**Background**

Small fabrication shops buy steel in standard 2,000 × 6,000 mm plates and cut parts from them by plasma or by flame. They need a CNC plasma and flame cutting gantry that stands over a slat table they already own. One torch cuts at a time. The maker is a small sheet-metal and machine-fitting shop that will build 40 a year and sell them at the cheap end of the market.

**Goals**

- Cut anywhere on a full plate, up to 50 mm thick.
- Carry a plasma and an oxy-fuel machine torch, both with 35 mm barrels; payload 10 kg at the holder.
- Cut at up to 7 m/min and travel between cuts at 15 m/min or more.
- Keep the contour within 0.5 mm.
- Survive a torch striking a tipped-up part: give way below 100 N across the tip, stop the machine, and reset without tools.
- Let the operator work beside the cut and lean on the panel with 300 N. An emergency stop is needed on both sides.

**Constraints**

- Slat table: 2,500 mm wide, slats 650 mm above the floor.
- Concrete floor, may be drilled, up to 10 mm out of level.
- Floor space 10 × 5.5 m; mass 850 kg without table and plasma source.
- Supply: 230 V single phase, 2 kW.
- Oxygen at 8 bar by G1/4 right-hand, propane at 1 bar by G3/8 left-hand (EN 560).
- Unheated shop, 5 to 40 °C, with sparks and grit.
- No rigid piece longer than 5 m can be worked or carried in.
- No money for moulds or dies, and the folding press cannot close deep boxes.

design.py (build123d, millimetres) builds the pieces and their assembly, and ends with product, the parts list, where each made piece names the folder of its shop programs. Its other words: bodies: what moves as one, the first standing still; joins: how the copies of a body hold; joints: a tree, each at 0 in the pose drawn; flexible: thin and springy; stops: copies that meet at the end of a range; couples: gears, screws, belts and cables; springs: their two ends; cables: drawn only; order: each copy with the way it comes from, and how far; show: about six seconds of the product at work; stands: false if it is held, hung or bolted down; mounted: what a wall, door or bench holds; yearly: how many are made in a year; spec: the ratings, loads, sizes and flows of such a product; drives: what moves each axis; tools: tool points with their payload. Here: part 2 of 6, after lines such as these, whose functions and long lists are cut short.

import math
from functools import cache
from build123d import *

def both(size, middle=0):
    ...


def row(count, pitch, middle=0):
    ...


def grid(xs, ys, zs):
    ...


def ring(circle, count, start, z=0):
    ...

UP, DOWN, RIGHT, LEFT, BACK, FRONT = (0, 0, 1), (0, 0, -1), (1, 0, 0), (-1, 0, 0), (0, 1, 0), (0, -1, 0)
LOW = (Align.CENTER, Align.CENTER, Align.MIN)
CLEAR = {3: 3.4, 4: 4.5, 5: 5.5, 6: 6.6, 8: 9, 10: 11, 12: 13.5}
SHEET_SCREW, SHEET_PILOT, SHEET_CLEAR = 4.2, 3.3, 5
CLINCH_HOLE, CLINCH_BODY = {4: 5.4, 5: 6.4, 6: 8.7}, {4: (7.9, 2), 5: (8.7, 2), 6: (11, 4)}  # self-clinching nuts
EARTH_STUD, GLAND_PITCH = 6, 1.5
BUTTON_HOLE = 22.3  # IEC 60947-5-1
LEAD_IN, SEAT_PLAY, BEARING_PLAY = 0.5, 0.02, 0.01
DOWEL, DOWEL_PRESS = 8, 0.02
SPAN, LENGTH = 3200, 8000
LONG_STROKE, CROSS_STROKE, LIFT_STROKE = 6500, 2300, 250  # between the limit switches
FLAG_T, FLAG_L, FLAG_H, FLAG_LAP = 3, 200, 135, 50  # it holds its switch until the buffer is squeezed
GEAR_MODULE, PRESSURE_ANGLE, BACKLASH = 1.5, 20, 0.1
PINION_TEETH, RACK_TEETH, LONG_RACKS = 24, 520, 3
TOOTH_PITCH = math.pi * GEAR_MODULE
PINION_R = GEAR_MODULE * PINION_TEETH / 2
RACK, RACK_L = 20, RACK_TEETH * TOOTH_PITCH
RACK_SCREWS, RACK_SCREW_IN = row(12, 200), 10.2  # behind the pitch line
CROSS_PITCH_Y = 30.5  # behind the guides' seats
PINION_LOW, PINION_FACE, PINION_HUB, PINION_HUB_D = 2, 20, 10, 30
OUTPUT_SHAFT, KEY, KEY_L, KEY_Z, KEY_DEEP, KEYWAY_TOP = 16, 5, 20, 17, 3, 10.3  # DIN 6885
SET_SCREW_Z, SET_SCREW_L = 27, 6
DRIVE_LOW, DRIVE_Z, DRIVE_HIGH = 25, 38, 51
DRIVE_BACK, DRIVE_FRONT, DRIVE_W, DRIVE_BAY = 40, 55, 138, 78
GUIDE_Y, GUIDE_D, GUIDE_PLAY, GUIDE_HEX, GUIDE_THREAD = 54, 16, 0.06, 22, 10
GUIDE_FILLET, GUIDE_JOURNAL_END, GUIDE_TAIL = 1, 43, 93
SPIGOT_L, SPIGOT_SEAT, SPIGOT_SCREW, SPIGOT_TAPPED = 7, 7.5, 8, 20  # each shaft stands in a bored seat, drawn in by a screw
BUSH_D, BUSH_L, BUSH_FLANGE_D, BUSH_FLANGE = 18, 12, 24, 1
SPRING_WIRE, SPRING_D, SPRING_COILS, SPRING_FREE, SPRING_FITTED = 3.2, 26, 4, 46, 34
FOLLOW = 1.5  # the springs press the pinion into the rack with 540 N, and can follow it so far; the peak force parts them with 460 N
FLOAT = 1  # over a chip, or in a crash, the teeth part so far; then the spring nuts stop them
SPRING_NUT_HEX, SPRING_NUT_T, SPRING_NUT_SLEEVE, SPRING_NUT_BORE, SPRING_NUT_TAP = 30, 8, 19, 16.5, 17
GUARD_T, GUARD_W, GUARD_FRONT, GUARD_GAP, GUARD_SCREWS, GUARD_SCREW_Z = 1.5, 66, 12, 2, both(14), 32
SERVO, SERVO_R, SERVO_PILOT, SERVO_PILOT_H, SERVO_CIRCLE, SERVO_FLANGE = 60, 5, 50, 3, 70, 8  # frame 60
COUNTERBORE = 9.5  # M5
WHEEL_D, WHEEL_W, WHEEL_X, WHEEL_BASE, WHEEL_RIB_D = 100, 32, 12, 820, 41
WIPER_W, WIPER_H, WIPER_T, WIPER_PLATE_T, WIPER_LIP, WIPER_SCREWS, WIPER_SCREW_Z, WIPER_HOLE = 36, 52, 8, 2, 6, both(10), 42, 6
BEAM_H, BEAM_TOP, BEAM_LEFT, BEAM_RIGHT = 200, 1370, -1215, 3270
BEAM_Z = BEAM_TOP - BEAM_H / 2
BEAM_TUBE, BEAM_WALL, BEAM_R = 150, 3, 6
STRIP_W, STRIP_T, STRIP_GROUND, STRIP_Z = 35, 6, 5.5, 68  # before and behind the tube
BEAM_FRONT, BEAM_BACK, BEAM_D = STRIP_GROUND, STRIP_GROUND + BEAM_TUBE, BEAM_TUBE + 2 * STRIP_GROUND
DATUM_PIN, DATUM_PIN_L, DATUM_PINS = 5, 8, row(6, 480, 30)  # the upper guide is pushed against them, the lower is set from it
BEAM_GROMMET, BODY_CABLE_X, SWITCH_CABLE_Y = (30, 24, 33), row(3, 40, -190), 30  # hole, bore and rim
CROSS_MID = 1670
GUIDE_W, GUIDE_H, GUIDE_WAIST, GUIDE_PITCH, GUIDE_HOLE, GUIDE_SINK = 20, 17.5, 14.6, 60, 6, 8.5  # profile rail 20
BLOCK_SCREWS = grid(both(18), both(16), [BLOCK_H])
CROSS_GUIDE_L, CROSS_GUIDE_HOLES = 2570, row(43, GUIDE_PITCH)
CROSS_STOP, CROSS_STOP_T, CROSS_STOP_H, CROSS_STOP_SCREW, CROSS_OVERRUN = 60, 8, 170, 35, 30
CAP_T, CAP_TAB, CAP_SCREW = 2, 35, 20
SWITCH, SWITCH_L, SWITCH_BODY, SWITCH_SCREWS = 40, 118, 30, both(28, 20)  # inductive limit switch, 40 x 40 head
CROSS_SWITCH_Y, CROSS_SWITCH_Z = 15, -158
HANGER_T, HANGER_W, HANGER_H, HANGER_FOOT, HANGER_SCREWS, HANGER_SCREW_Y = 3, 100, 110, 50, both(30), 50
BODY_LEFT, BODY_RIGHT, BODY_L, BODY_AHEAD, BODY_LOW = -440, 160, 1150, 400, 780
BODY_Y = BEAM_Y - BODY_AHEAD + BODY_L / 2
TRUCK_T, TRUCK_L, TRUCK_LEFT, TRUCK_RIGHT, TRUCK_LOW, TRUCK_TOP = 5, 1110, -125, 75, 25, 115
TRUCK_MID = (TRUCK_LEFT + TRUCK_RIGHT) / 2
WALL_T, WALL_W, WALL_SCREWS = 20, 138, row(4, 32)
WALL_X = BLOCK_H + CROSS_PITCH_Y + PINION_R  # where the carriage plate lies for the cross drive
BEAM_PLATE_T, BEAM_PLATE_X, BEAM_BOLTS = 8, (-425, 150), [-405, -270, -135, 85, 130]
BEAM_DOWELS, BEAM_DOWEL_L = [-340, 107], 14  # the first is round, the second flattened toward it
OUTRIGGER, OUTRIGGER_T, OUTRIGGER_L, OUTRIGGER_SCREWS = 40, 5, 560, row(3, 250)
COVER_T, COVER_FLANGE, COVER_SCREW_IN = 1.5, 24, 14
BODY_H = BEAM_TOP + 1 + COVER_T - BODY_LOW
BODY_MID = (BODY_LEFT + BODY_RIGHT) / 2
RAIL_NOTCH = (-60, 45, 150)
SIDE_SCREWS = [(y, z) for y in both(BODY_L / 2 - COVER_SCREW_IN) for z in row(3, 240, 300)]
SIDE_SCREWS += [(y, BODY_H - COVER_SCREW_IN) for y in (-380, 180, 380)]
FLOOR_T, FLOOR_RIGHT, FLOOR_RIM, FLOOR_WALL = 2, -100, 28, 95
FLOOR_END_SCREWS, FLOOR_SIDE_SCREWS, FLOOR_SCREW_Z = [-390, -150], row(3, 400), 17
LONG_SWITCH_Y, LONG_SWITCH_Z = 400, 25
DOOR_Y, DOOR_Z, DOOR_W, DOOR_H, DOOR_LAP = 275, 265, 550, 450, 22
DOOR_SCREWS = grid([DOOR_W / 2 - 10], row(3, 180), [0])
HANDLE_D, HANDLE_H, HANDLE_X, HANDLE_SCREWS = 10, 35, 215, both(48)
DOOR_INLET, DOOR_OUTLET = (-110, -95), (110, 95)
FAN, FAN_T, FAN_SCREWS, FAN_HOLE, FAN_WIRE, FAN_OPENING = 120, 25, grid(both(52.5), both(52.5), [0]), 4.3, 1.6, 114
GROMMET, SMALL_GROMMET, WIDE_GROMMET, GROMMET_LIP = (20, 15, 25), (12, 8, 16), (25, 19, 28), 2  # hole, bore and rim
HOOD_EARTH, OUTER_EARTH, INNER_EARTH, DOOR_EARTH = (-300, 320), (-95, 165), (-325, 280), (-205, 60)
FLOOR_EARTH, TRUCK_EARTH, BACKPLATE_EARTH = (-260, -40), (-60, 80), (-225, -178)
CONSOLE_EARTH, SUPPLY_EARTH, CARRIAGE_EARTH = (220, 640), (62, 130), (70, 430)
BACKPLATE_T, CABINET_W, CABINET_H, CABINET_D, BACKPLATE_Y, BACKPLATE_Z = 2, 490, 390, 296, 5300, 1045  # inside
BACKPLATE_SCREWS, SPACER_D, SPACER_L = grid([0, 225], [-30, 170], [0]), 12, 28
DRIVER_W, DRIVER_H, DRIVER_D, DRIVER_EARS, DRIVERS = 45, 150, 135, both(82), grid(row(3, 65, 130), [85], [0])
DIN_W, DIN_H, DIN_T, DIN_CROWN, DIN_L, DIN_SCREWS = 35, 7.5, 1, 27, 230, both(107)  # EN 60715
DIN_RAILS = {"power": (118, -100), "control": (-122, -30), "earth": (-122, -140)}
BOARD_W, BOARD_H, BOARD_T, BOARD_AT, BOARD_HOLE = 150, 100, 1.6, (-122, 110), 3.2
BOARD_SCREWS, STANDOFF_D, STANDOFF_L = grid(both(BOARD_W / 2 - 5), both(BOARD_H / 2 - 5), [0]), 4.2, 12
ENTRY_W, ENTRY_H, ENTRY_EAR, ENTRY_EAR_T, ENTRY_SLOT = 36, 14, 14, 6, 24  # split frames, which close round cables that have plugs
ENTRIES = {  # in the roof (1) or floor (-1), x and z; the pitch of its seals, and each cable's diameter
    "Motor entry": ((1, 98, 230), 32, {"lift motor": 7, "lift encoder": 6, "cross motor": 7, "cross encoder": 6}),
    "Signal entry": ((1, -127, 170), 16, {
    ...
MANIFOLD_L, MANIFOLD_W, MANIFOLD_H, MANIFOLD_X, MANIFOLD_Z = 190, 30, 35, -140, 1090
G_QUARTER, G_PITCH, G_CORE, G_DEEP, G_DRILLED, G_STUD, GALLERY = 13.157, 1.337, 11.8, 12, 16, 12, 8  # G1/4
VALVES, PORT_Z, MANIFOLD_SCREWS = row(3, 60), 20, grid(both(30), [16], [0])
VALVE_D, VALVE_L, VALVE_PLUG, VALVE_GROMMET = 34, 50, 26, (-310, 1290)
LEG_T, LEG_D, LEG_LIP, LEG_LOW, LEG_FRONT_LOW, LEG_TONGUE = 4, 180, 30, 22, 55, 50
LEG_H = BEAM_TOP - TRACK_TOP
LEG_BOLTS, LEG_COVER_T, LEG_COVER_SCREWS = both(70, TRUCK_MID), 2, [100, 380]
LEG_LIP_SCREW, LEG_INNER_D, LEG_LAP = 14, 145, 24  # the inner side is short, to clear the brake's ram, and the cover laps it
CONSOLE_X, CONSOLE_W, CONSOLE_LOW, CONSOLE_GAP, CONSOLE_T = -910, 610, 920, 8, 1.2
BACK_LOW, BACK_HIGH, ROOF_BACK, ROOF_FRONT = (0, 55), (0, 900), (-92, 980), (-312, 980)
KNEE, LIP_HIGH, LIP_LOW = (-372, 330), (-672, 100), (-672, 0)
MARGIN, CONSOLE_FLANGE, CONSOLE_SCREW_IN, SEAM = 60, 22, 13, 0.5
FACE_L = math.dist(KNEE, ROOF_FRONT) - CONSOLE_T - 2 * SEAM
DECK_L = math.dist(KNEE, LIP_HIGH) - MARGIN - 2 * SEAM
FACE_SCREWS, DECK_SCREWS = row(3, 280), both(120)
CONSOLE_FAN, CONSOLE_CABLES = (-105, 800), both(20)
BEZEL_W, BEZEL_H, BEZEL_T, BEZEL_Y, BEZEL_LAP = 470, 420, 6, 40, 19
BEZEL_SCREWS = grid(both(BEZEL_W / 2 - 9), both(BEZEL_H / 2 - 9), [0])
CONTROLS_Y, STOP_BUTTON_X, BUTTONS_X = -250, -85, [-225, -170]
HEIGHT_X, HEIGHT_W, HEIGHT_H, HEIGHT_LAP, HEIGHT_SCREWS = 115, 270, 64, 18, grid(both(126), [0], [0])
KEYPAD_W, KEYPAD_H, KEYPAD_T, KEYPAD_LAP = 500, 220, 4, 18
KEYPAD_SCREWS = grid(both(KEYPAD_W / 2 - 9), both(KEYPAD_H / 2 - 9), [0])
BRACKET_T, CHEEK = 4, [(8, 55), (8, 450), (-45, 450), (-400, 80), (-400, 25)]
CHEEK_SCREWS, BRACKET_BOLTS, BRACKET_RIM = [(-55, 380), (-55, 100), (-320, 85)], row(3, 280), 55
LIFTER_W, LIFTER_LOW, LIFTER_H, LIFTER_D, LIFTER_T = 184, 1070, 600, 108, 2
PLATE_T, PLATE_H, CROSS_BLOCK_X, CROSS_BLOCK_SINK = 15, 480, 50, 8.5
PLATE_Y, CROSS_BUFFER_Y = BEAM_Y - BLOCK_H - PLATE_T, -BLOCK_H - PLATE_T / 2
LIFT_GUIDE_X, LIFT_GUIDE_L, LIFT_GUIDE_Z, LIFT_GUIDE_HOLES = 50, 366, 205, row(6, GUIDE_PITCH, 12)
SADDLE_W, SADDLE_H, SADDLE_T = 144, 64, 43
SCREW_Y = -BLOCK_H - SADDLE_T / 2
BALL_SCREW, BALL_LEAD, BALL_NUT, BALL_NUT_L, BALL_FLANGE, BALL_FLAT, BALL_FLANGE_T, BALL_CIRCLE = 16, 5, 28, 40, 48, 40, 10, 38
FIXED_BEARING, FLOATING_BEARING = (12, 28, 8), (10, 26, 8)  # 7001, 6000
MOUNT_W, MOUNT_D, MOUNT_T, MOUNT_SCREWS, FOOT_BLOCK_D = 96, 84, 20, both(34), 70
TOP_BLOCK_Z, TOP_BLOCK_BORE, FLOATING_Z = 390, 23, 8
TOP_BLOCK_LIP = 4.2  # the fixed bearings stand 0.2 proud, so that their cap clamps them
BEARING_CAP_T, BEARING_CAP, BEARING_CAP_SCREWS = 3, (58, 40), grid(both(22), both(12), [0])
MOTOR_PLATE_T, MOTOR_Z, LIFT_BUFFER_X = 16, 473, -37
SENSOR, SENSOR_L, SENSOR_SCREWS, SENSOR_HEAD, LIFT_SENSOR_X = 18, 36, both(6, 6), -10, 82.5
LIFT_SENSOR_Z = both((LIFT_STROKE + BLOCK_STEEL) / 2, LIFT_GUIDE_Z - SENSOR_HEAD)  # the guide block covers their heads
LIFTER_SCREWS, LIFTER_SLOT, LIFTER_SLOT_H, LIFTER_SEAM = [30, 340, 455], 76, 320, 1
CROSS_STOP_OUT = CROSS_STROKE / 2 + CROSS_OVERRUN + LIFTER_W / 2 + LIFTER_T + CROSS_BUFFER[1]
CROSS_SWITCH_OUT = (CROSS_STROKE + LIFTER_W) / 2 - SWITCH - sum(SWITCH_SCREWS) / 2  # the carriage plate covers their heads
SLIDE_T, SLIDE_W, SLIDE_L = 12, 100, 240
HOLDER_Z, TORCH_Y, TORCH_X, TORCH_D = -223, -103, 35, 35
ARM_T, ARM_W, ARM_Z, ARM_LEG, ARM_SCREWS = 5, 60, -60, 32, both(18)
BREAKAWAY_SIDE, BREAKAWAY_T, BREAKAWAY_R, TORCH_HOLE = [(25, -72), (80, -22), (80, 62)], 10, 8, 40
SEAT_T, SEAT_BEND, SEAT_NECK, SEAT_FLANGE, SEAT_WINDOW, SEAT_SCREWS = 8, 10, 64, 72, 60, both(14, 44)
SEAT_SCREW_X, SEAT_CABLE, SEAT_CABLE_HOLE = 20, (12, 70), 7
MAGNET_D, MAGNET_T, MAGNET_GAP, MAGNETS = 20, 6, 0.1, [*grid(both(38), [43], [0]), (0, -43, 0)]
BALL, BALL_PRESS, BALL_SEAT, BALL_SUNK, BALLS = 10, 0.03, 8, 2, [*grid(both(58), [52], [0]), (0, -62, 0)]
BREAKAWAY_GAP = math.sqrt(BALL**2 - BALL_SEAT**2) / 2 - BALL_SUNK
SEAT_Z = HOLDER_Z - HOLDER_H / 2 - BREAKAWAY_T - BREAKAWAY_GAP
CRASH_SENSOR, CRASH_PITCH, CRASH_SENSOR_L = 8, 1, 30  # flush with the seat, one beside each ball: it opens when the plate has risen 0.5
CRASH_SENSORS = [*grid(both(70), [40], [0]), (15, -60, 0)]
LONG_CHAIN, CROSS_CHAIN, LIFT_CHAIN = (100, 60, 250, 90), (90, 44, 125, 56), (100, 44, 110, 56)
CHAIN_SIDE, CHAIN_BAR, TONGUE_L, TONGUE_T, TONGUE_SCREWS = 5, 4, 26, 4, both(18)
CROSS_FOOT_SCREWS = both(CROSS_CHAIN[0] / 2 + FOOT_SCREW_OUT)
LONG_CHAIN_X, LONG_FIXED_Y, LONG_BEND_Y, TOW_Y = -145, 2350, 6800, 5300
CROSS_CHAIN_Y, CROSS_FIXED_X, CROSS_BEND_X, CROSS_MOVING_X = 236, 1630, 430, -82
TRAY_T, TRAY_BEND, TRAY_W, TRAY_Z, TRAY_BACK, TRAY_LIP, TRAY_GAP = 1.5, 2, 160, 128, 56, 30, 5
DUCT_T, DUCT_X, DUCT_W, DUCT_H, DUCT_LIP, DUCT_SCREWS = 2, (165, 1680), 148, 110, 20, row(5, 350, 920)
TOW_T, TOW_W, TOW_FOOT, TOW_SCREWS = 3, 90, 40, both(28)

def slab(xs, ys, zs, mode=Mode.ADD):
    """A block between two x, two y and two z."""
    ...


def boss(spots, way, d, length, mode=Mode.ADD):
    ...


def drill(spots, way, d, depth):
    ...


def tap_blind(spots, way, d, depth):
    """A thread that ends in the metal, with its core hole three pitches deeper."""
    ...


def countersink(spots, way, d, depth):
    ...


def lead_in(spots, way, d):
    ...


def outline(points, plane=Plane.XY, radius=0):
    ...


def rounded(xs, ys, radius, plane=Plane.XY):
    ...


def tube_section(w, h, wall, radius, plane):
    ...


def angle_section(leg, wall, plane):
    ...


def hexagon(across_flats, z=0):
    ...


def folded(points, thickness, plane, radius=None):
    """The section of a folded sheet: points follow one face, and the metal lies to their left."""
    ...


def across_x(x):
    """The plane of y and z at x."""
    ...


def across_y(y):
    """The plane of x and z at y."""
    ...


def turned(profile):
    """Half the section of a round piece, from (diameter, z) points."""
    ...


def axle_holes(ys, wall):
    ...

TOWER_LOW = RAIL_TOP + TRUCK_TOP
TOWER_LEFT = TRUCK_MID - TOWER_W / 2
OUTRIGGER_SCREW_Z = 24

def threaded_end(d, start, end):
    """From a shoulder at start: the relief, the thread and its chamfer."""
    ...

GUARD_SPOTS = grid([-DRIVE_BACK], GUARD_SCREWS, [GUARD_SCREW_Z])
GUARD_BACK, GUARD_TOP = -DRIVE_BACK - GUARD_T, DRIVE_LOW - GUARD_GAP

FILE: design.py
@cache
def make_long_guard():
    """A cup round the pinion, open toward the rack; its floor lies beside the rail head."""
    low, half, relief = PINION_LOW - GUARD_GAP - GUARD_T, GUARD_W / 2, 3 * GUARD_T
    with BuildPart() as piece:
        section = [(GUARD_BACK, DRIVE_Z), (GUARD_BACK, low), (GUARD_FRONT, low)]
        extrude(folded(section, GUARD_T, Plane.XZ), half - relief, both=True)
        section = [(-half, GUARD_TOP), (-half, low), (half, low), (half, GUARD_TOP)]
        extrude(folded(section, GUARD_T, across_x(GUARD_BACK + relief)), GUARD_FRONT - GUARD_BACK - relief, dir=RIGHT)
        drill(GUARD_SPOTS, LEFT, CLEAR[4], GUARD_T)
    return piece.part


@cache
def make_cross_guard():
    """The beam's top is its floor."""
    low, half = GUARD_GAP - STRIP_T, GUARD_W / 2
    with BuildPart() as piece:
        section = [(GUARD_FRONT, half), (GUARD_BACK, half), (GUARD_BACK, -half), (GUARD_FRONT, -half)]
        extrude(folded(section, GUARD_T, Plane.XY.offset(low)), GUARD_TOP - low, dir=UP)
        slab((GUARD_BACK, -DRIVE_BACK), both(half - 3 * GUARD_T), (GUARD_TOP, DRIVE_Z))
        drill(GUARD_SPOTS, LEFT, CLEAR[4], GUARD_T)
    return piece.part


WALL_LOW, WALL_TOP = DRIVE_LOW - 2, TRUCK_TOP - TRUCK_T
WALL_SEATS = grid(both(GUIDE_Y), [DRIVE_Z], [0])


@cache
def make_drive_wall():
    """Hangs in the truck and holds the long drive's guide shafts."""
    with BuildPart() as piece:
        extrude(rounded(both(WALL_W / 2), (WALL_LOW, WALL_TOP), 3), WALL_T)
        drill(WALL_SEATS, UP, GUIDE_D, SPIGOT_SEAT)
        countersink([(x, y, WALL_T) for x, y, _ in WALL_SEATS], DOWN, SPIGOT_SCREW, WALL_T)
        tap_blind(grid(WALL_SCREWS, [WALL_TOP], [WALL_T / 2]), FRONT, 8, 18)
    return piece.part


COLLAR_X = DRIVE_FRONT + BUSH_FLANGE + FOLLOW


def guide_shaft_profile():
    journal, spigot, corners, end = GUIDE_D - GUIDE_PLAY, GUIDE_D - BEARING_PLAY, GUIDE_HEX * 1.2, WALL_X + SPIGOT_L
    tail = threaded_end(GUIDE_THREAD, -GUIDE_JOURNAL_END, -GUIDE_TAIL)[::-1]
    middle = [(journal - 1, -GUIDE_JOURNAL_END), (journal, LEAD_IN - GUIDE_JOURNAL_END), (journal, COLLAR_X), (corners, COLLAR_X), (corners, WALL_X)]
    return [(0, -GUIDE_TAIL), *tail, *middle, (spigot, WALL_X), (spigot, end - LEAD_IN), (spigot - 1, end), (0, end)]


@cache
def make_guide_shaft():
    with BuildPart() as piece:
        extrude(hexagon(GUIDE_HEX, -GUIDE_TAIL), GUIDE_TAIL + WALL_X + SPIGOT_L)
        revolve(turned(guide_shaft_profile()), Axis.Z, mode=Mode.INTERSECT)
        fillet(piece.edges().filter_by(GeomType.CIRCLE).filter_by_position(Axis.Z, COLLAR_X - 0.1, COLLAR_X + 0.1), GUIDE_FILLET)
        tap_blind([(0, 0, WALL_X + SPIGOT_L)], DOWN, SPIGOT_SCREW, SPIGOT_TAPPED)
    return piece.part


SPRING_NUT_L = SPRING_FITTED - FLOAT


def spring_nut_profile():
    corners, bored, cone = SPRING_NUT_HEX * 1.2, SPRING_NUT_TAP - SPRING_NUT_T, 0.3 * (SPRING_NUT_BORE - GUIDE_THREAD)
    outside = [
        (corners, -SPRING_NUT_T), (corners, 0), (SPRING_NUT_SLEEVE, 0),
        (SPRING_NUT_SLEEVE, SPRING_NUT_L - LEAD_IN), (SPRING_NUT_SLEEVE - 1, SPRING_NUT_L),
    ]
    return [(GUIDE_THREAD, -SPRING_NUT_T), *outside, (SPRING_NUT_BORE, SPRING_NUT_L), (SPRING_NUT_BORE, bored), (GUIDE_THREAD, bored - cone)]


@cache
def make_spring_nut():
    """Run up to the drive plate, backed off two thirds of a turn and locked; its sleeve guides the spring and stops the plate."""
    with BuildPart() as piece:
        extrude(hexagon(SPRING_NUT_HEX, -SPRING_NUT_T), SPRING_NUT_T + SPRING_NUT_L)
        revolve(turned(spring_nut_profile()), Axis.Z, mode=Mode.INTERSECT)
    return piece.part


@cache
def make_mesh_spring():
    with BuildPart() as piece:
        Cylinder(SPRING_D / 2, SPRING_FITTED, align=LOW)
        Hole(SPRING_D / 2 - SPRING_WIRE)
    return piece.part


PINION_TOP = PINION_LOW + PINION_FACE + PINION_HUB
PINION_BORE = OUTPUT_SHAFT + SEAT_PLAY


def pinion_teeth():
    pressure = math.radians(PRESSURE_ANGLE)
    base, root, tip = PINION_R * math.cos(pressure), PINION_R - 1.25 * GEAR_MODULE, PINION_R + GEAR_MODULE

    def flank_point(radius, tooth, side):
        roll = math.acos(min(base / radius, 1))
        half = (TOOTH_PITCH / 2 - BACKLASH) / (2 * PINION_R) + math.tan(pressure) - pressure - math.tan(roll) + roll
        turn = 2 * math.pi * tooth / PINION_TEETH + side * half
        return radius * math.cos(turn), radius * math.sin(turn)

    with BuildSketch(Plane.XY.offset(PINION_LOW)) as teeth:
        with BuildLine():
            for k in range(PINION_TEETH):
                for side in (-1, 1):
                    Line(flank_point(root, k, side), flank_point(base, k, side))
                    ThreePointArc(*[flank_point(radius, k, side) for radius in (base, PINION_R, tip)])
                RadiusArc(flank_point(tip, k, -1), flank_point(tip, k, 1), -tip)
                RadiusArc(flank_point(root, k, 1), flank_point(root, k + 1, -1), -root)
        make_face()
    return teeth.sketch


@cache
def make_pinion():
    with BuildPart() as piece:
        extrude(pinion_teeth(), PINION_FACE, dir=UP)
        boss([(0, 0, PINION_LOW + PINION_FACE)], UP, PINION_HUB_D, PINION_HUB)
        drill([(0, 0, PINION_TOP)], DOWN, PINION_BORE, PINION_TOP)
        lead_in([(0, 0, PINION_TOP)], DOWN, PINION_BORE)
        slab((0, KEYWAY_TOP), both(KEY / 2), (0, PINION_TOP), Mode.SUBTRACT)
        drill([(0, 0, SET_SCREW_Z)], BACK, 5, PINION_HUB_D / 2)
    return piece.part


# ---------------------------------------------------------------- beam and follower leg

RACK_SEAT_Y = CROSS_PITCH_Y + GEAR_MODULE - RACK / 2
CROSS_RACK_SPOTS = grid([CROSS_MID + x for x in RACK_SCREWS], [CROSS_PITCH_Y - RACK_SCREW_IN], [BEAM_H / 2])
CROSS_GUIDE_SPOTS = grid([CROSS_MID + x for x in CROSS_GUIDE_HOLES], [0], both(STRIP_Z))
DATUM_SPOTS = grid([CROSS_MID + x for x in DATUM_PINS], [0], [STRIP_Z - (GUIDE_W + DATUM_PIN) / 2])
CROSS_STOP_SPOTS = grid(both(CROSS_STOP_OUT + CROSS_STOP_SCREW, CROSS_MID), [0], both(STRIP_Z))
LEG_SPOTS = grid([SPAN + x for x in LEG_BOLTS], [0], both(STRIP_Z))
CONSOLE_SPOTS = grid([CONSOLE_X + x for x in BRACKET_BOLTS], [0], both(STRIP_Z))
BEAM_PLATE_SPOTS = grid(BEAM_BOLTS, [BEAM_D], both(STRIP_Z))
BEAM_DOWEL_SPOTS = grid(BEAM_DOWELS, [BEAM_D], [-STRIP_Z])
DUCT_SPOTS = grid(DUCT_SCREWS, [BEAM_BACK], [STRIP_Z])
CAP_SPOTS = grid([BEAM_LEFT + CAP_SCREW], [BEAM_BACK], both(STRIP_Z))
BODY_CABLE_SPOTS = grid(BODY_CABLE_X, [BEAM_BACK], [0])
CONSOLE_CABLE_SPOTS = grid([CONSOLE_X + x for x in CONSOLE_CABLES], [BEAM_FRONT], [0])
SWITCH_CABLE_SPOTS = grid(both(CROSS_SWITCH_OUT - SWITCH_L, CROSS_MID), [SWITCH_CABLE_Y], [-BEAM_H / 2])
HANGER_XS = both(CROSS_SWITCH_OUT, CROSS_MID)
HANGER_SPOTS = grid([x + hole for x in HANGER_XS for hole in HANGER_SCREWS], [HANGER_SCREW_Y], [-BEAM_H / 2])


@cache
def make_beam():
    """Under each hole of its seats and pads the wall has a wider one, where tap, reamer and screw run out."""
    reach = STRIP_GROUND + BEAM_WALL
    with BuildPart() as piece:
        middle = Plane((BEAM_LEFT, BEAM_D / 2, 0), BACK, RIGHT)
        extrude(tube_section(BEAM_TUBE, BEAM_H, BEAM_WALL, BEAM_R, middle), BEAM_RIGHT - BEAM_LEFT, dir=RIGHT)
        drill(CROSS_GUIDE_SPOTS + DATUM_SPOTS + CROSS_STOP_SPOTS + LEG_SPOTS + CONSOLE_SPOTS, BACK, CLEAR[6], reach)
        drill(BEAM_PLATE_SPOTS, FRONT, CLEAR[6], reach)
        drill(BEAM_DOWEL_SPOTS, FRONT, CLEAR[8], reach)
        drill(CROSS_RACK_SPOTS, DOWN, CLEAR[6], BEAM_WALL)
        drill(DUCT_SPOTS + CAP_SPOTS, FRONT, 5, BEAM_WALL)
        drill(HANGER_SPOTS, UP, 5, BEAM_WALL)
        drill(BODY_CABLE_SPOTS, FRONT, BEAM_GROMMET[0], BEAM_WALL)
        drill(CONSOLE_CABLE_SPOTS, BACK, BEAM_GROMMET[0], BEAM_WALL)
        drill(SWITCH_CABLE_SPOTS, UP, BEAM_GROMMET[0], BEAM_WALL)
    return piece.part


def guide_seat(z):
    """Both are ground in one plane once the beam is welded and stress relieved."""
    with BuildPart() as piece:
        slab((BEAM_LEFT, BEAM_RIGHT), (0, BEAM_FRONT), both(STRIP_W / 2, z))
        drill([spot for spot in CROSS_GUIDE_SPOTS if spot[2] == z], BACK, 5, STRIP_GROUND)
        drill([spot for spot in CROSS_STOP_SPOTS + LEG_SPOTS + CONSOLE_SPOTS if spot[2] == z], BACK, 6, STRIP_GROUND)
    return piece.part


@cache
def make_upper_guide_seat():
    with BuildPart() as piece:
        add(guide_seat(STRIP_Z))
        drill(DATUM_SPOTS, BACK, DATUM_PIN - DOWEL_PRESS, STRIP_GROUND)
    return piece.part


@cache
def make_lower_guide_seat():
    return guide_seat(-STRIP_Z)


def beam_pad(z):
    """Ground parallel to the guides' seats; it lies on the beam plate."""
    with BuildPart() as piece:
        slab(BEAM_PLATE_X, (BEAM_BACK, BEAM_D), both(STRIP_W / 2, z))
        drill(grid(BEAM_BOLTS, [BEAM_D], [z]), FRONT, 6, STRIP_GROUND)
    return piece.part


@cache
def make_upper_beam_pad():
    return beam_pad(STRIP_Z)


@cache
def make_lower_beam_pad():
    with BuildPart() as piece:
        add(beam_pad(-STRIP_Z))
        drill(BEAM_DOWEL_SPOTS, FRONT, DOWEL - DOWEL_PRESS, STRIP_GROUND)
    return piece.part


@cache
def make_rack_seat():
    with BuildPart() as piece:
        slab(both(RACK_L / 2, CROSS_MID), both(RACK / 2, RACK_SEAT_Y), (BEAM_H / 2, BEAM_H / 2 + STRIP_T))
        drill(CROSS_RACK_SPOTS, UP, 6, STRIP_T)
    return piece.part


@cache
def make_beam_cap():
    with BuildPart() as piece:
        section = [(CAP_TAB, BEAM_BACK + CAP_T), (-2 * CAP_T, BEAM_BACK + CAP_T), (-2 * CAP_T, 0)]
        extrude(folded(section, CAP_T, Plane.XY), BEAM_H / 2, both=True)
        drill(grid([CAP_SCREW], [BEAM_BACK], both(STRIP_Z)), BACK, CLEAR[5], CAP_T)
    return piece.part


@cache
def make_cross_stop():
    with BuildPart() as piece:
        extrude(angle_section(CROSS_STOP, CROSS_STOP_T, Plane.XY), CROSS_STOP_H / 2, both=True)
        drill(grid([CROSS_STOP_SCREW], [0], both(STRIP_Z)), BACK, CLEAR[6], CROSS_STOP_T)
        drill([(0, -CROSS_BUFFER_Y, 0)], RIGHT, CLEAR[8], CROSS_STOP_T)
    return piece.part


HANGER_SWITCH_Z = CROSS_SWITCH_Z + BEAM_H / 2
HANGER_SWITCH_HOLES = both((SWITCH_SCREWS[1] - SWITCH_SCREWS[0]) / 2)


@cache
def make_switch_hanger():
    with BuildPart() as piece:
        section = [(HANGER_FOOT, 0), (0, 0), (0, -HANGER_H)]
        extrude(folded(section, HANGER_T, Plane.YZ), HANGER_W / 2, both=True)
        drill(grid(HANGER_SCREWS, [HANGER_SCREW_Y - CROSS_SWITCH_Y], [0]), DOWN, CLEAR[5], HANGER_T)
        drill(grid(HANGER_SWITCH_HOLES, [0], [HANGER_SWITCH_Z]), BACK, CLEAR[4], HANGER_T)
    return piece.part


DUCT_TOP = BEAM_H / 2 + 4
DUCT_CHAIN_HOLES = grid([CROSS_FIXED_X + TONGUE_L / 2], [CROSS_CHAIN_Y - BEAM_BACK + y for y in CROSS_FOOT_SCREWS], [DUCT_TOP])


def duct_half(section):
    with BuildPart() as piece:
        extrude(folded(section, DUCT_T, across_x(DUCT_X[0])), DUCT_X[1] - DUCT_X[0], dir=RIGHT)
        drill(grid(DUCT_SCREWS, [0], [STRIP_Z]), BACK, CLEAR[5], 2 * DUCT_T)
    return piece.part


@cache
def make_lead_trough():
    """Behind the beam: the leads run in it to the end of the cross chain."""
    low = DUCT_TOP - DUCT_H
    return duct_half([(0, STRIP_Z + DUCT_LIP), (0, low), (DUCT_W, low), (DUCT_W, low + DUCT_LIP)])


@cache
def make_chain_shelf():
    """Roofs the trough, and the cross chain lies on it."""
    edge = DUCT_W - DUCT_T
    with BuildPart() as piece:
        add(duct_half([(edge, DUCT_TOP + DUCT_LIP), (edge, DUCT_TOP), (DUCT_T, DUCT_TOP), (DUCT_T, STRIP_Z - DUCT_LIP)]))
        drill(DUCT_CHAIN_HOLES, DOWN, SHEET_PILOT, DUCT_T)
    return piece.part


LEG_LEFT, LEG_RIGHT, LEG_BACK = TRUCK_LEFT - LEG_T, TRUCK_RIGHT + LEG_T, LEG_D - LEG_T
LEG_BEAM_Z, LEG_UNDER_BEAM = LEG_H - BEAM_H / 2, LEG_H - BEAM_H - 1
LEG_LIP_SPOTS = grid([LEG_RIGHT - LEG_LIP + LEG_LIP_SCREW - 4], [LEG_BACK], LEG_COVER_SCREWS)
LEG_LAP_SPOTS = grid([LEG_LEFT], [LEG_INNER_D - LEG_LAP / 2], LEG_COVER_SCREWS)
LEG_WIPER_XS = [WHEEL_X + x for x in WIPER_SCREWS]
LEG_WIPER_SPOTS = grid(LEG_WIPER_XS, [LEG_BACK], [WIPER_SCREW_Z])


@cache
def make_follower_leg():
    with BuildPart() as piece:
        section = [(LEG_LEFT, LEG_INNER_D), (LEG_LEFT, -LEG_T), (LEG_RIGHT, -LEG_T), (LEG_RIGHT, LEG_BACK), (LEG_RIGHT - LEG_LIP, LEG_BACK)]
        extrude(folded(section, LEG_T, Plane.XY.offset(LEG_LOW)), LEG_H - LEG_LOW, dir=UP)
        slab((LEG_LEFT, TRUCK_LEFT + 2 * LEG_T), (-LEG_T, LEG_D), (LEG_UNDER_BEAM, LEG_H), Mode.SUBTRACT)  # the beam comes in here
        for xs in ((LEG_LEFT, WHEEL_X - LEG_TONGUE / 2), (WHEEL_X + LEG_TONGUE / 2, LEG_RIGHT)):
            slab(xs, (-LEG_T, 5 * LEG_T), (0, LEG_FRONT_LOW), Mode.SUBTRACT)
        axle_holes([BEAM_D / 2], LEG_T)
        drill(grid(LEG_BOLTS, [0], both(STRIP_Z, LEG_BEAM_Z)), FRONT, CLEAR[6], LEG_T)
        drill(grid(LEG_WIPER_XS, [0], [WIPER_SCREW_Z]), FRONT, 4, LEG_T)
        drill(LEG_LIP_SPOTS, FRONT, 4, LEG_T)
        drill(LEG_LAP_SPOTS, RIGHT, 4, LEG_T)
        drill([(TRUCK_RIGHT, BEAM_D / 2, LEG_BEAM_Z)], RIGHT, BUTTON_HOLE, LEG_T)
    return piece.part


@cache
def make_leg_cover():
    back, top, side, left = LEG_BACK + LEG_COVER_T, LEG_H + 2 * LEG_COVER_T, LEG_LEFT - LEG_COVER_T, LEG_LEFT + 2 * LEG_COVER_T
    with BuildPart() as piece:
        section = [(back, LEG_LOW), (back, top), (-LEG_T, top)]
        extrude(folded(section, LEG_COVER_T, across_x(left)), LEG_RIGHT - left, dir=RIGHT)
        section = [(TRUCK_MID, back), (side, back), (side, LEG_INNER_D - LEG_LAP)]
        extrude(folded(section, LEG_COVER_T, Plane.XY.offset(LEG_LOW)), LEG_UNDER_BEAM - LEG_LOW, dir=UP)
        drill(LEG_LIP_SPOTS, BACK, CLEAR[4], LEG_COVER_T)
        drill(LEG_LAP_SPOTS, LEFT, CLEAR[4], LEG_COVER_T)
        drill(LEG_WIPER_SPOTS, BACK, CLINCH_HOLE[4], LEG_COVER_T)
    return piece.part


# ---------------------------------------------------------------- body

HOOD_LEFT, HOOD_RIGHT, HALF = BODY_LEFT + COVER_T, BODY_RIGHT - COVER_T, BODY_L / 2
BEAM_GAP = (BODY_AHEAD - HALF - 2, BODY_AHEAD - HALF + BEAM_BACK + 2)
DUCT_GAP = BEAM_GAP[1] + DUCT_W
HOOD_SPOTS = [(BODY_MID + x, TOWER_LOW + OUTRIGGER_SCREW_Z - BODY_LOW) for x in OUTRIGGER_SCREWS]


@cache
def make_body_hood():
    """Front, top and back in one, with a flange along each edge for the sides."""
    relief, lap = 3 * COVER_T, 4 * COVER_T
    with BuildPart() as piece:
        section = [(HALF, 0), (HALF, BODY_H), (-HALF, BODY_H), (-HALF, 0)]
        extrude(folded(section, COVER_T, across_x(HOOD_LEFT + relief)), HOOD_RIGHT - HOOD_LEFT - 2 * relief, dir=RIGHT)
        for way in (-1, 1):
            edge, flange = way * HALF, way * (HALF - COVER_FLANGE)
            section = [(HOOD_LEFT, flange), (HOOD_LEFT, edge), (HOOD_RIGHT, edge), (HOOD_RIGHT, flange)][::-way]
            extrude(folded(section, COVER_T, Plane.XY), BODY_H - COVER_FLANGE - 2, dir=UP)
        for start, end in ((lap - HALF, BEAM_GAP[0]), (DUCT_GAP, HALF - lap)):
            section = [(HOOD_RIGHT, BODY_H - COVER_FLANGE), (HOOD_RIGHT, BODY_H), (HOOD_LEFT, BODY_H), (HOOD_LEFT, BODY_H - COVER_FLANGE)]
            extrude(folded(section, COVER_T, across_y(start)), end - start, dir=BACK)
        notch = rounded(RAIL_NOTCH[:2], (-RAIL_NOTCH[2], RAIL_NOTCH[2]), 10, Plane.XZ)
        extrude(notch, HALF, both=True, mode=Mode.SUBTRACT)
        drill([(BODY_LEFT, y, z) for y, z in SIDE_SCREWS], RIGHT, SHEET_PILOT, BODY_RIGHT - BODY_LEFT)
        drill([(x, -HALF, z) for x, z in HOOD_SPOTS], BACK, CLEAR[5], BODY_L)
        drill(grid(FLOOR_END_SCREWS, [-HALF], [FLOOR_SCREW_Z]), BACK, SHEET_CLEAR, BODY_L)
        drill([(MANIFOLD_X + x, HALF, MANIFOLD_Z + y - BODY_LOW) for x, y, _ in MANIFOLD_SCREWS], FRONT, CLINCH_HOLE[6], COVER_T)
        drill([(VALVE_GROMMET[0], HALF, VALVE_GROMMET[1] - BODY_LOW)], FRONT, GROMMET[0], COVER_T)
        drill([(HOOD_EARTH[0], HALF, HOOD_EARTH[1])], FRONT, EARTH_STUD, COVER_T)
    return piece.part


def body_side(earth):
    with BuildPart() as piece:
        extrude(rounded(both(HALF), (0, BODY_H), 2 * COVER_T), COVER_T)
        slab(BEAM_GAP, (BEAM_TOP - BEAM_H - 2 - BODY_LOW, BODY_H), (0, COVER_T), Mode.SUBTRACT)
        drill([(y, z, 0) for y, z in SIDE_SCREWS], UP, SHEET_CLEAR, COVER_T)
        drill([(*earth, 0)], UP, EARTH_STUD, COVER_T)
    return piece.part


@cache
def make_inner_side():
    with BuildPart() as piece:
        add(body_side(INNER_EARTH))
        slab((BEAM_GAP[1], DUCT_GAP), (BEAM_Z + DUCT_TOP - DUCT_H - BODY_LOW, BODY_H), (0, COVER_T), Mode.SUBTRACT)
    return piece.part


@cache
def make_outer_side():
    with BuildPart() as piece:
        add(body_side(OUTER_EARTH))
        opening = rounded(both(DOOR_W / 2 - DOOR_LAP, DOOR_Y), both(DOOR_H / 2 - DOOR_LAP, DOOR_Z), 10)
        extrude(opening, COVER_T, dir=UP, mode=Mode.SUBTRACT)
        drill([(DOOR_Y + x, DOOR_Z + y, 0) for x, y, _ in DOOR_SCREWS], UP, CLINCH_HOLE[5], COVER_T)
        drill(grid(FLOOR_SIDE_SCREWS, [FLOOR_SCREW_Z], [0]), UP, SHEET_CLEAR, COVER_T)
    return piece.part


def vent(middle, sheet):
    """The opening and the four screws of a filter, with or without a fan behind it."""
    drill([(*middle, 0)], UP, FAN_OPENING, sheet)
    drill([(middle[0] + x, middle[1] + y, 0) for x, y, _ in FAN_SCREWS], UP, CLEAR[4], sheet)


HANDLE_SPOTS = grid([HANDLE_X], HANDLE_SCREWS, [0])


@cache
def make_service_door():
    """With its three screws out it swings forward on its hinges."""
    with BuildPart() as piece:
        extrude(rounded(both(DOOR_W / 2), both(DOOR_H / 2), 10), COVER_T)
        vent(DOOR_INLET, COVER_T)
        vent(DOOR_OUTLET, COVER_T)
        drill(DOOR_SCREWS, UP, CLEAR[5], COVER_T)
        drill(HANDLE_SPOTS, UP, CLEAR[4], COVER_T)
        drill([(*DOOR_EARTH, 0)], UP, EARTH_STUD, COVER_T)
    return piece.part


BACKPLATE_X = TOWER_LEFT - SPACER_L - BACKPLATE_T


def seal(entry, lead):
    """Where a cable passes the cabinet's wall: x, the wall's inner face and z."""
    (side, x, z), pitch, leads = ENTRIES[entry]
    return row(len(leads), pitch, x)[list(leads).index(lead)], side * CABINET_H / 2, z


def entry_length(entry):
    _, pitch, leads = ENTRIES[entry]
    return len(leads) * pitch


def entry_screws(entry):
    return both((entry_length(entry) + ENTRY_EAR) / 2)


FLOOR_GROMMETS = [(BACKPLATE_X - z, BACKPLATE_Y - x - BODY_Y) for x, _, z in (seal("Supply entry", lead) for lead in ("mains", "arc signals"))]
TOW_X = LONG_CHAIN_X - LONG_CHAIN[0] / 2 - 2 * TOW_T
TOW_MID = TOW_Y - TONGUE_L / 2
TOW_SPOTS = grid([TOW_X - TOW_FOOT + 15], [TOW_MID - BODY_Y + y for y in TOW_SCREWS], [0])
FLOOR_CABLE_SPOTS = grid([FLOOR_RIGHT], both(LONG_SWITCH_Y - SWITCH_L - 20), [LONG_SWITCH_Z])
LONG_SWITCH_HOLES = [way * (LONG_SWITCH_Y - x) for way in (-1, 1) for x in SWITCH_SCREWS]
FLAG_Y = (LENGTH - LONG_STROKE - FLAG_L) / 2 - LONG_SWITCH_Y - SWITCH


@cache
def make_body_floor():
    end, relief = HALF - COVER_T, 3 * FLOOR_T
    with BuildPart() as piece:
        section = [(HOOD_LEFT, FLOOR_RIM), (HOOD_LEFT, 0), (FLOOR_RIGHT, 0), (FLOOR_RIGHT, FLOOR_WALL)]
        extrude(folded(section, FLOOR_T, Plane.XZ), HALF - COVER_FLANGE - 2, both=True)
        section = [(-end, FLOOR_RIM), (-end, 0), (end, 0), (end, FLOOR_RIM)]
        extrude(folded(section, FLOOR_T, across_x(HOOD_LEFT + relief)), FLOOR_RIGHT - HOOD_LEFT - 2 * relief, dir=RIGHT)
        drill(grid(FLOOR_END_SCREWS, [-HALF], [FLOOR_SCREW_Z]), BACK, SHEET_PILOT, BODY_L)
        drill(grid([HOOD_LEFT], FLOOR_SIDE_SCREWS, [FLOOR_SCREW_Z]), RIGHT, SHEET_PILOT, FLOOR_T)
        drill(grid([FLOOR_RIGHT], LONG_SWITCH_HOLES, [LONG_SWITCH_Z]), LEFT, CLEAR[4], FLOOR_T)
        drill(FLOOR_CABLE_SPOTS, LEFT, SMALL_GROMMET[0], FLOOR_T)
        drill([(x, y, 0) for x, y in FLOOR_GROMMETS], UP, WIDE_GROMMET[0], FLOOR_T)
        drill([(*FLOOR_EARTH, 0)], UP, EARTH_STUD, FLOOR_T)
        drill(TOW_SPOTS, UP, CLINCH_HOLE[6], FLOOR_T)
    return piece.part


LONG_CHAIN_LOW = TRAY_Z + TRAY_T
TOW_H = BODY_LOW - LONG_CHAIN_LOW - LONG_CHAIN[1] - 2 * LONG_CHAIN[2]

@cache
def make_tow_bracket():
    with BuildPart() as piece:
        section = [(-TOW_FOOT, -TOW_T), (-TOW_T, -TOW_T), (-TOW_T, -TOW_H), (LONG_CHAIN[0], -TOW_H)]
        extrude(folded(section, TOW_T, Plane.XZ), TOW_W / 2, both=True)
        drill(grid([TOW_SPOTS[0][0] - TOW_X], TOW_SCREWS, [0]), DOWN, CLEAR[6], TOW_T)
        drill(grid([LONG_CHAIN_X - TOW_X + x for x in TONGUE_SCREWS], [0], [-TOW_H]), UP, CLEAR[5], TOW_T)
    return piece.part


DRIVER_SPOTS = [(x, y + ear, 0) for x, y, _ in DRIVERS for ear in DRIVER_EARS]
DIN_SPOTS = [(x + hole, y, 0) for x, y in DIN_RAILS.values() for hole in DIN_SCREWS]
BOARD_SPOTS = [(BOARD_AT[0] + x, BOARD_AT[1] + y, 0) for x, y, _ in BOARD_SCREWS]


CABINET_OUT = (CABINET_W / 2 + BACKPLATE_T, CABINET_H / 2 + BACKPLATE_T)


@cache
def make_backplate():
    """Back, roof and floor of the cabinet in one; the face that carries the electrics is z = 0."""
    edge = CABINET_OUT[1]
    with BuildPart() as piece:
        section = [(-edge, CABINET_D), (-edge, -BACKPLATE_T), (edge, -BACKPLATE_T), (edge, CABINET_D)]
        extrude(folded(section, BACKPLATE_T, Plane.YZ), CABINET_W / 2, both=True)
        drill(BACKPLATE_SCREWS, DOWN, CLEAR[6], BACKPLATE_T)
        drill(DRIVER_SPOTS + DIN_SPOTS, DOWN, SHEET_PILOT, BACKPLATE_T)
        drill(BOARD_SPOTS, DOWN, STANDOFF_D, BACKPLATE_T)
        drill([(*BACKPLATE_EARTH, 0)], DOWN, EARTH_STUD, BACKPLATE_T)
        for entry, ((side, x, z), _, _) in ENTRIES.items():
            inward = FRONT if side > 0 else BACK
            slot = rounded(both(entry_length(entry) / 2, x), both(ENTRY_SLOT / 2, z), 3, across_y(side * edge))
            extrude(slot, BACKPLATE_T, dir=inward, mode=Mode.SUBTRACT)
            drill([(x + hole, side * edge, z) for hole in entry_screws(entry)], inward, SHEET_PILOT, BACKPLATE_T)
    return piece.part


@cache
def make_cabinet_wall():
    """Welded all along its three edges."""
    with BuildPart() as piece:
        with BuildSketch(Plane.YZ) as plan:
            with Locations((0, -BACKPLATE_T)):
                Rectangle(2 * CABINET_OUT[1], CABINET_D + BACKPLATE_T, align=(Align.CENTER, Align.MIN))
            fillet(plan.vertices().group_by(Axis.Y)[0], 2 * BACKPLATE_T)
        extrude(amount=BACKPLATE_T)
    return piece.part


@cache
def make_relay_board():
    with BuildPart() as piece:
        extrude(rounded(both(BOARD_W / 2), both(BOARD_H / 2), 3), BOARD_T)
        drill(BOARD_SCREWS, UP, BOARD_HOLE, BOARD_T)
    return piece.part


MANIFOLD_PASSAGES = [  # port, way, diameter, depth
    ((-MANIFOLD_L / 2, 0, PORT_Z), RIGHT, GALLERY, MANIFOLD_L / 2 + VALVES[1] + GALLERY),
    ((MANIFOLD_L / 2, 0, PORT_Z), LEFT, GALLERY, MANIFOLD_L / 2 - VALVES[2] + GALLERY),
    *[((x, MANIFOLD_W, PORT_Z), FRONT, GALLERY - 2, MANIFOLD_W) for x in VALVES],
]


@cache
def make_gas_manifold():
    """Oxygen comes in at one end for two valves, fuel gas at the other for the third; all ports are G1/4."""
    with BuildPart() as piece:
        slab(both(MANIFOLD_L / 2), (-MANIFOLD_W / 2, MANIFOLD_W), (0, MANIFOLD_H))
        for spot, way, *passage in MANIFOLD_PASSAGES:
            for d, depth in ((G_QUARTER, G_DEEP), (G_CORE, G_DRILLED), passage):
                drill([spot], way, d, depth)
        drill(MANIFOLD_SCREWS, UP, CLEAR[6], MANIFOLD_H)
    return piece.part


# ---------------------------------------------------------------- console

CONSOLE_INNER = CONSOLE_W - 2 * CONSOLE_T


def along(start, end, distance):
    share = distance / math.dist(start, end)
    return tuple(a + (b - a) * share for a, b in zip(start, end))


def slope(low, high, length):
    """The place of a panel that starts at low and rises toward high: z points out of the console."""
    y, z = along(low, high, length / 2 + SEAM)
    return Plane((0, y, z), RIGHT, (0, low[1] - high[1], high[0] - low[0])).location


FACE, DECK = slope(KNEE, ROOF_FRONT, FACE_L), slope(along(LIP_HIGH, KNEE, MARGIN), KNEE, DECK_L)
CONSOLE_SIDE_SPOTS = [
    tuple((panel * Pos(0, y, -CONSOLE_SCREW_IN)).position)[1:]
    for panel, ys in ((FACE, FACE_SCREWS), (DECK, DECK_SCREWS)) for y in ys
]


@cache
def make_console_side():
    with BuildPart() as piece:
        extrude(outline([BACK_LOW, BACK_HIGH, ROOF_BACK, ROOF_FRONT, KNEE, LIP_HIGH, LIP_LOW], radius=2 * CONSOLE_T), CONSOLE_T, dir=UP)
        vent(CONSOLE_FAN, CONSOLE_T)
        drill([(*spot, 0) for spot in CONSOLE_SIDE_SPOTS], UP, SHEET_CLEAR, CONSOLE_T)
        drill([(*spot, 0) for spot in CHEEK_SCREWS], UP, CLINCH_HOLE[6], CONSOLE_T)
    return piece.part


@cache
def make_console_back():
    with BuildPart() as piece:
        extrude(folded([BACK_LOW, BACK_HIGH, ROOF_BACK, ROOF_FRONT], CONSOLE_T, Plane.YZ), CONSOLE_INNER / 2, both=True)
        drill(grid(CONSOLE_CABLES, [0], [BEAM_Z - CONSOLE_LOW]), FRONT, WIDE_GROMMET[0], CONSOLE_T)
        drill([(CONSOLE_EARTH[0], 0, CONSOLE_EARTH[1])], FRONT, EARTH_STUD, CONSOLE_T)
    return piece.part


@cache
def make_console_pan():
    with BuildPart() as piece:
        section = [along(LIP_HIGH, KNEE, MARGIN), LIP_HIGH, LIP_LOW, along(BACK_LOW, LIP_LOW, CONSOLE_T + 0.1)]
        extrude(folded(section, CONSOLE_T, Plane.YZ), CONSOLE_INNER / 2, both=True)
    return piece.part


def console_panel(length, screws):
    """Its face is z = 0, and its flanges lie between the console's sides."""
    half = CONSOLE_INNER / 2 - 0.1
    with BuildPart() as piece:
        section = [(half, -CONSOLE_FLANGE), (half, 0), (-half, 0), (-half, -CONSOLE_FLANGE)]
        extrude(folded(section, CONSOLE_T, Plane.XZ), length / 2, both=True)
        drill(grid([-half], screws, [-CONSOLE_SCREW_IN]), RIGHT, SHEET_PILOT, 2 * half)
    return piece.part


BEZEL_SPOTS = [(x, BEZEL_Y + y, 0) for x, y, _ in BEZEL_SCREWS]
HEIGHT_SPOTS = [(HEIGHT_X + x, CONTROLS_Y, 0) for x, _, _ in HEIGHT_SCREWS]


@cache
def make_console_face():
    with BuildPart() as piece:
        add(console_panel(FACE_L, FACE_SCREWS))
        extrude(rounded(both(BEZEL_W / 2 - BEZEL_LAP), both(BEZEL_H / 2 - BEZEL_LAP, BEZEL_Y), 2), CONSOLE_T, dir=DOWN, mode=Mode.SUBTRACT)
        extrude(rounded(both(HEIGHT_W / 2 - HEIGHT_LAP, HEIGHT_X), both(HEIGHT_H / 2 - 6, CONTROLS_Y), 2), CONSOLE_T, dir=DOWN, mode=Mode.SUBTRACT)
        drill(grid([STOP_BUTTON_X, *BUTTONS_X], [CONTROLS_Y], [0]), DOWN, BUTTON_HOLE, CONSOLE_T)
        drill(BEZEL_SPOTS + HEIGHT_SPOTS, DOWN, SHEET_PILOT, CONSOLE_T)
    return piece.part


@cache
def make_console_deck():
    with BuildPart() as piece:
        add(console_panel(DECK_L, DECK_SCREWS))
        extrude(rounded(both(KEYPAD_W / 2 - KEYPAD_LAP), both(KEYPAD_H / 2 - KEYPAD_LAP), 2), CONSOLE_T, dir=DOWN, mode=Mode.SUBTRACT)
        drill(KEYPAD_SCREWS, DOWN, SHEET_PILOT, CONSOLE_T)
    return piece.part


@cache
def make_console_bracket():
    """Its back is bolted to the beam, and the console hangs between its cheeks."""
    half, low, top, front = CONSOLE_W / 2 + BRACKET_T + 0.1, CHEEK[0][1], CHEEK[1][1], CHEEK[-1][0]
    beam = BEAM_Z - CONSOLE_LOW
    with BuildPart() as piece:
        section = [(half, front), (half, CONSOLE_GAP), (-half, CONSOLE_GAP), (-half, front)]
        extrude(folded(section, BRACKET_T, Plane.XY.offset(low)), top - low, dir=UP)
        extrude(outline([CHEEK[2], (front, top), CHEEK[3]], Plane.YZ), half, both=True, mode=Mode.SUBTRACT)
        for zs in ((low + BRACKET_RIM, beam - BEAM_H / 2 - 10), both(30, beam)):
            window = rounded(both(half - BRACKET_RIM), zs, 20, across_y(CONSOLE_GAP))
            extrude(window, BRACKET_T, dir=FRONT, mode=Mode.SUBTRACT)
        drill(grid(BRACKET_BOLTS, [CONSOLE_GAP], both(STRIP_Z, beam)), FRONT, CLEAR[6], BRACKET_T)
        drill([(-half, *spot) for spot in CHEEK_SCREWS], RIGHT, CLEAR[6], 2 * half)
    return piece.part


# ---------------------------------------------------------------- carriage and lifter

CROSS_BLOCKS = grid(both(CROSS_BLOCK_X), [0], both(STRIP_Z, BEAM_Z - LIFTER_LOW))
CROSS_BLOCK_SPOTS = [(x + along_rail, 0, z + across) for x, _, z in CROSS_BLOCKS for along_rail, across, _ in BLOCK_SCREWS]
LIFT_GUIDE_SPOTS = grid(both(LIFT_GUIDE_X), [0], [LIFT_GUIDE_Z + z for z in LIFT_GUIDE_HOLES])
MOUNT_SPOTS = grid(MOUNT_SCREWS, [PLATE_T], [MOUNT_T / 2, TOP_BLOCK_Z + MOUNT_T / 2, MOTOR_Z - MOTOR_PLATE_T / 2])
LIFT_SENSOR_SPOTS = [(LIFT_SENSOR_X, 0, z + hole) for z in LIFT_SENSOR_Z for hole in SENSOR_SCREWS]
CARRIAGE_SEATS = grid(both(GUIDE_Y), [PLATE_T], [BEAM_TOP + STRIP_T + DRIVE_Z - LIFTER_LOW])


@cache
def make_carriage_plate():
    with BuildPart() as piece:
        extrude(rounded(both(LIFTER_W / 2), (0, PLATE_H), 3, Plane.XZ), PLATE_T, dir=BACK)
        drill(CROSS_BLOCK_SPOTS, BACK, CLEAR[5], PLATE_T)
        drill(CROSS_BLOCK_SPOTS, BACK, COUNTERBORE, CROSS_BLOCK_SINK)
        drill(LIFT_GUIDE_SPOTS, BACK, 5, PLATE_T)
        drill(LIFT_SENSOR_SPOTS, BACK, 3, PLATE_T)
        drill([(CARRIAGE_EARTH[0], 0, CARRIAGE_EARTH[1])], BACK, EARTH_STUD, PLATE_T)
        drill(MOUNT_SPOTS, FRONT, CLEAR[6], PLATE_T)
        drill(CARRIAGE_SEATS, FRONT, GUIDE_D, SPIGOT_SEAT)
        countersink([(x, 0, z) for x, _, z in CARRIAGE_SEATS], BACK, SPIGOT_SCREW, PLATE_T)
        for x, way in zip(both(LIFTER_W / 2), (RIGHT, LEFT)):
            tap_blind(grid([x], [PLATE_T / 2], LIFTER_SCREWS), way, 4, 10)
    return piece.part


def mount_block(depth, thickness):
    """Stands out from the carriage plate, round the ball screw's axis."""
    with BuildPart() as piece:
        extrude(rounded(both(MOUNT_W / 2), (-SCREW_Y - depth, -SCREW_Y), 3), thickness)
        tap_blind(grid(MOUNT_SCREWS, [-SCREW_Y], [thickness / 2]), FRONT, 6, 15)
    return piece.part


@cache
def make_foot_block():
    with BuildPart() as piece:
        add(mount_block(FOOT_BLOCK_D, MOUNT_T))
        drill([(0, 0, 0)], UP, FLOATING_BEARING[1] + BEARING_PLAY, MOUNT_T)
        lead_in([(0, 0, MOUNT_T)], DOWN, FLOATING_BEARING[1] + BEARING_PLAY)
        drill([(LIFT_BUFFER_X, 0, 0)], UP, 4, MOUNT_T)
    return piece.part


@cache
def make_head_block():
    with BuildPart() as piece:
        add(mount_block(MOUNT_D, MOUNT_T))
        drill([(0, 0, 0)], UP, TOP_BLOCK_BORE, MOUNT_T)
        drill([(0, 0, MOUNT_T)], DOWN, FIXED_BEARING[1] + BEARING_PLAY, MOUNT_T - TOP_BLOCK_LIP)
        lead_in([(0, 0, MOUNT_T)], DOWN, FIXED_BEARING[1] + BEARING_PLAY)
        drill([(LIFT_BUFFER_X, 0, 0), *BEARING_CAP_SCREWS], UP, 4, MOUNT_T)
    return piece.part


@cache
def make_bearing_cap():
    with BuildPart() as piece:
        extrude(rounded(both(BEARING_CAP[0] / 2), both(BEARING_CAP[1] / 2), 6), BEARING_CAP_T)
        drill([(0, 0, 0)], UP, TOP_BLOCK_BORE, BEARING_CAP_T)
        drill(BEARING_CAP_SCREWS, UP, CLEAR[4], BEARING_CAP_T)
    return piece.part


SERVO_SCREWS = ring(SERVO_CIRCLE, 4, 45)


@cache
def make_motor_plate():
    with BuildPart() as piece:
        add(mount_block(MOUNT_D, MOTOR_PLATE_T))
        drill([(0, 0, 0)], UP, SERVO_PILOT + SEAT_PLAY, MOTOR_PLATE_T)
        lead_in([(0, 0, MOTOR_PLATE_T)], DOWN, SERVO_PILOT + SEAT_PLAY)
        drill(SERVO_SCREWS, UP, 5, MOTOR_PLATE_T)
    return piece.part


SADDLE_SPOTS = [(x + across, 0, along_rail) for x in both(LIFT_GUIDE_X) for along_rail, across, _ in BLOCK_SCREWS]
BALL_NUT_SCREWS = ring(BALL_CIRCLE, 4, 45)
NUT_SEAT, NUT_SCREW_DEEP, SADDLE_BORE = BALL_NUT_L + 2, 12, BALL_SCREW + 4


@cache
def make_saddle():
    """Lies between the guide blocks and the slide, and holds the ball nut."""
    with BuildPart() as piece:
        extrude(rounded(both(SADDLE_W / 2 + 2), both(SADDLE_H / 2), 2, Plane.XZ), SADDLE_T / 2, both=True)
        drill([(0, 0, SADDLE_H / 2)], DOWN, BALL_NUT + SEAT_PLAY, NUT_SEAT)
        drill([(0, 0, SADDLE_H / 2)], DOWN, SADDLE_BORE, SADDLE_H)
        lead_in([(0, 0, SADDLE_H / 2)], DOWN, BALL_NUT + SEAT_PLAY)
        tap_blind([(x, y, SADDLE_H / 2) for x, y, _ in BALL_NUT_SCREWS], DOWN, 5, NUT_SCREW_DEEP)
        drill([(x, -SADDLE_T / 2, z) for x, _, z in SADDLE_SPOTS], BACK, CLEAR[5], SADDLE_T)
    return piece.part


MAGNET_POCKET, MAGNET_DEEP = MAGNET_D + 0.4, MAGNET_T + MAGNET_GAP - BREAKAWAY_GAP
SEAT_SPOTS = grid(both(SEAT_SCREW_X), [0], [SEAT_Z + z for z in SEAT_SCREWS])
ARM_SPOTS = grid(ARM_SCREWS, [0], [ARM_Z - ARM_LEG + 10])


@cache
def make_slide():
    head, stem, neck = SADDLE_W / 2 + 2, SLIDE_W / 2, -SADDLE_H / 2
    side = [(stem, -SLIDE_L), (stem, neck - head + stem), (head, neck), (head, SADDLE_H / 2)]
    with BuildPart() as piece:
        extrude(outline(side + [(-x, z) for x, z in side[::-1]], Plane.XZ, 10), SLIDE_T, dir=BACK)
        drill(SADDLE_SPOTS, BACK, CLEAR[5], SLIDE_T)
        drill(SEAT_SPOTS, BACK, 6, SLIDE_T)
        drill(ARM_SPOTS, BACK, 5, SLIDE_T)
    return piece.part


def mirrored(side):
    return side + [(-x, y) for x, y in side[::-1]]


@cache
def make_breakaway_seat():
    """A ring round both torches, whose top is z = 0; its neck passes the slot of the covers and is bent up against the slide."""
    face, ring_back = -TORCH_Y, BREAKAWAY_SIDE[-1][1]
    neck = [(SEAT_NECK / 2, ring_back), (SEAT_NECK / 2, face - SEAT_T - SEAT_BEND)]
    with BuildPart() as piece:
        with BuildSketch() as plan:
            Polygon(*mirrored(BREAKAWAY_SIDE + neck), align=None)
            fillet(plan.vertices().filter_by(lambda corner: corner.Y < ring_back + 1), BREAKAWAY_R)
            SlotCenterToCenter(2 * TORCH_X, SEAT_WINDOW, mode=Mode.SUBTRACT)
        extrude(amount=-SEAT_T)
        extrude(folded([(ring_back, -SEAT_T), (face, -SEAT_T), (face, SEAT_FLANGE)], SEAT_T, Plane.YZ, SEAT_BEND), SEAT_NECK / 2, both=True)
        drill(grid(both(SEAT_SCREW_X), [face], SEAT_SCREWS), FRONT, CLEAR[6], SEAT_T)
        drill(BALLS, DOWN, BALL_SEAT, SEAT_T)
        drill(CRASH_SENSORS, DOWN, CRASH_SENSOR, SEAT_T)
        drill([(*SEAT_CABLE, 0)], DOWN, SEAT_CABLE_HOLE, SEAT_T)
    return piece.part


TORCH_SPOTS = grid(both(TORCH_X), [0], [0])
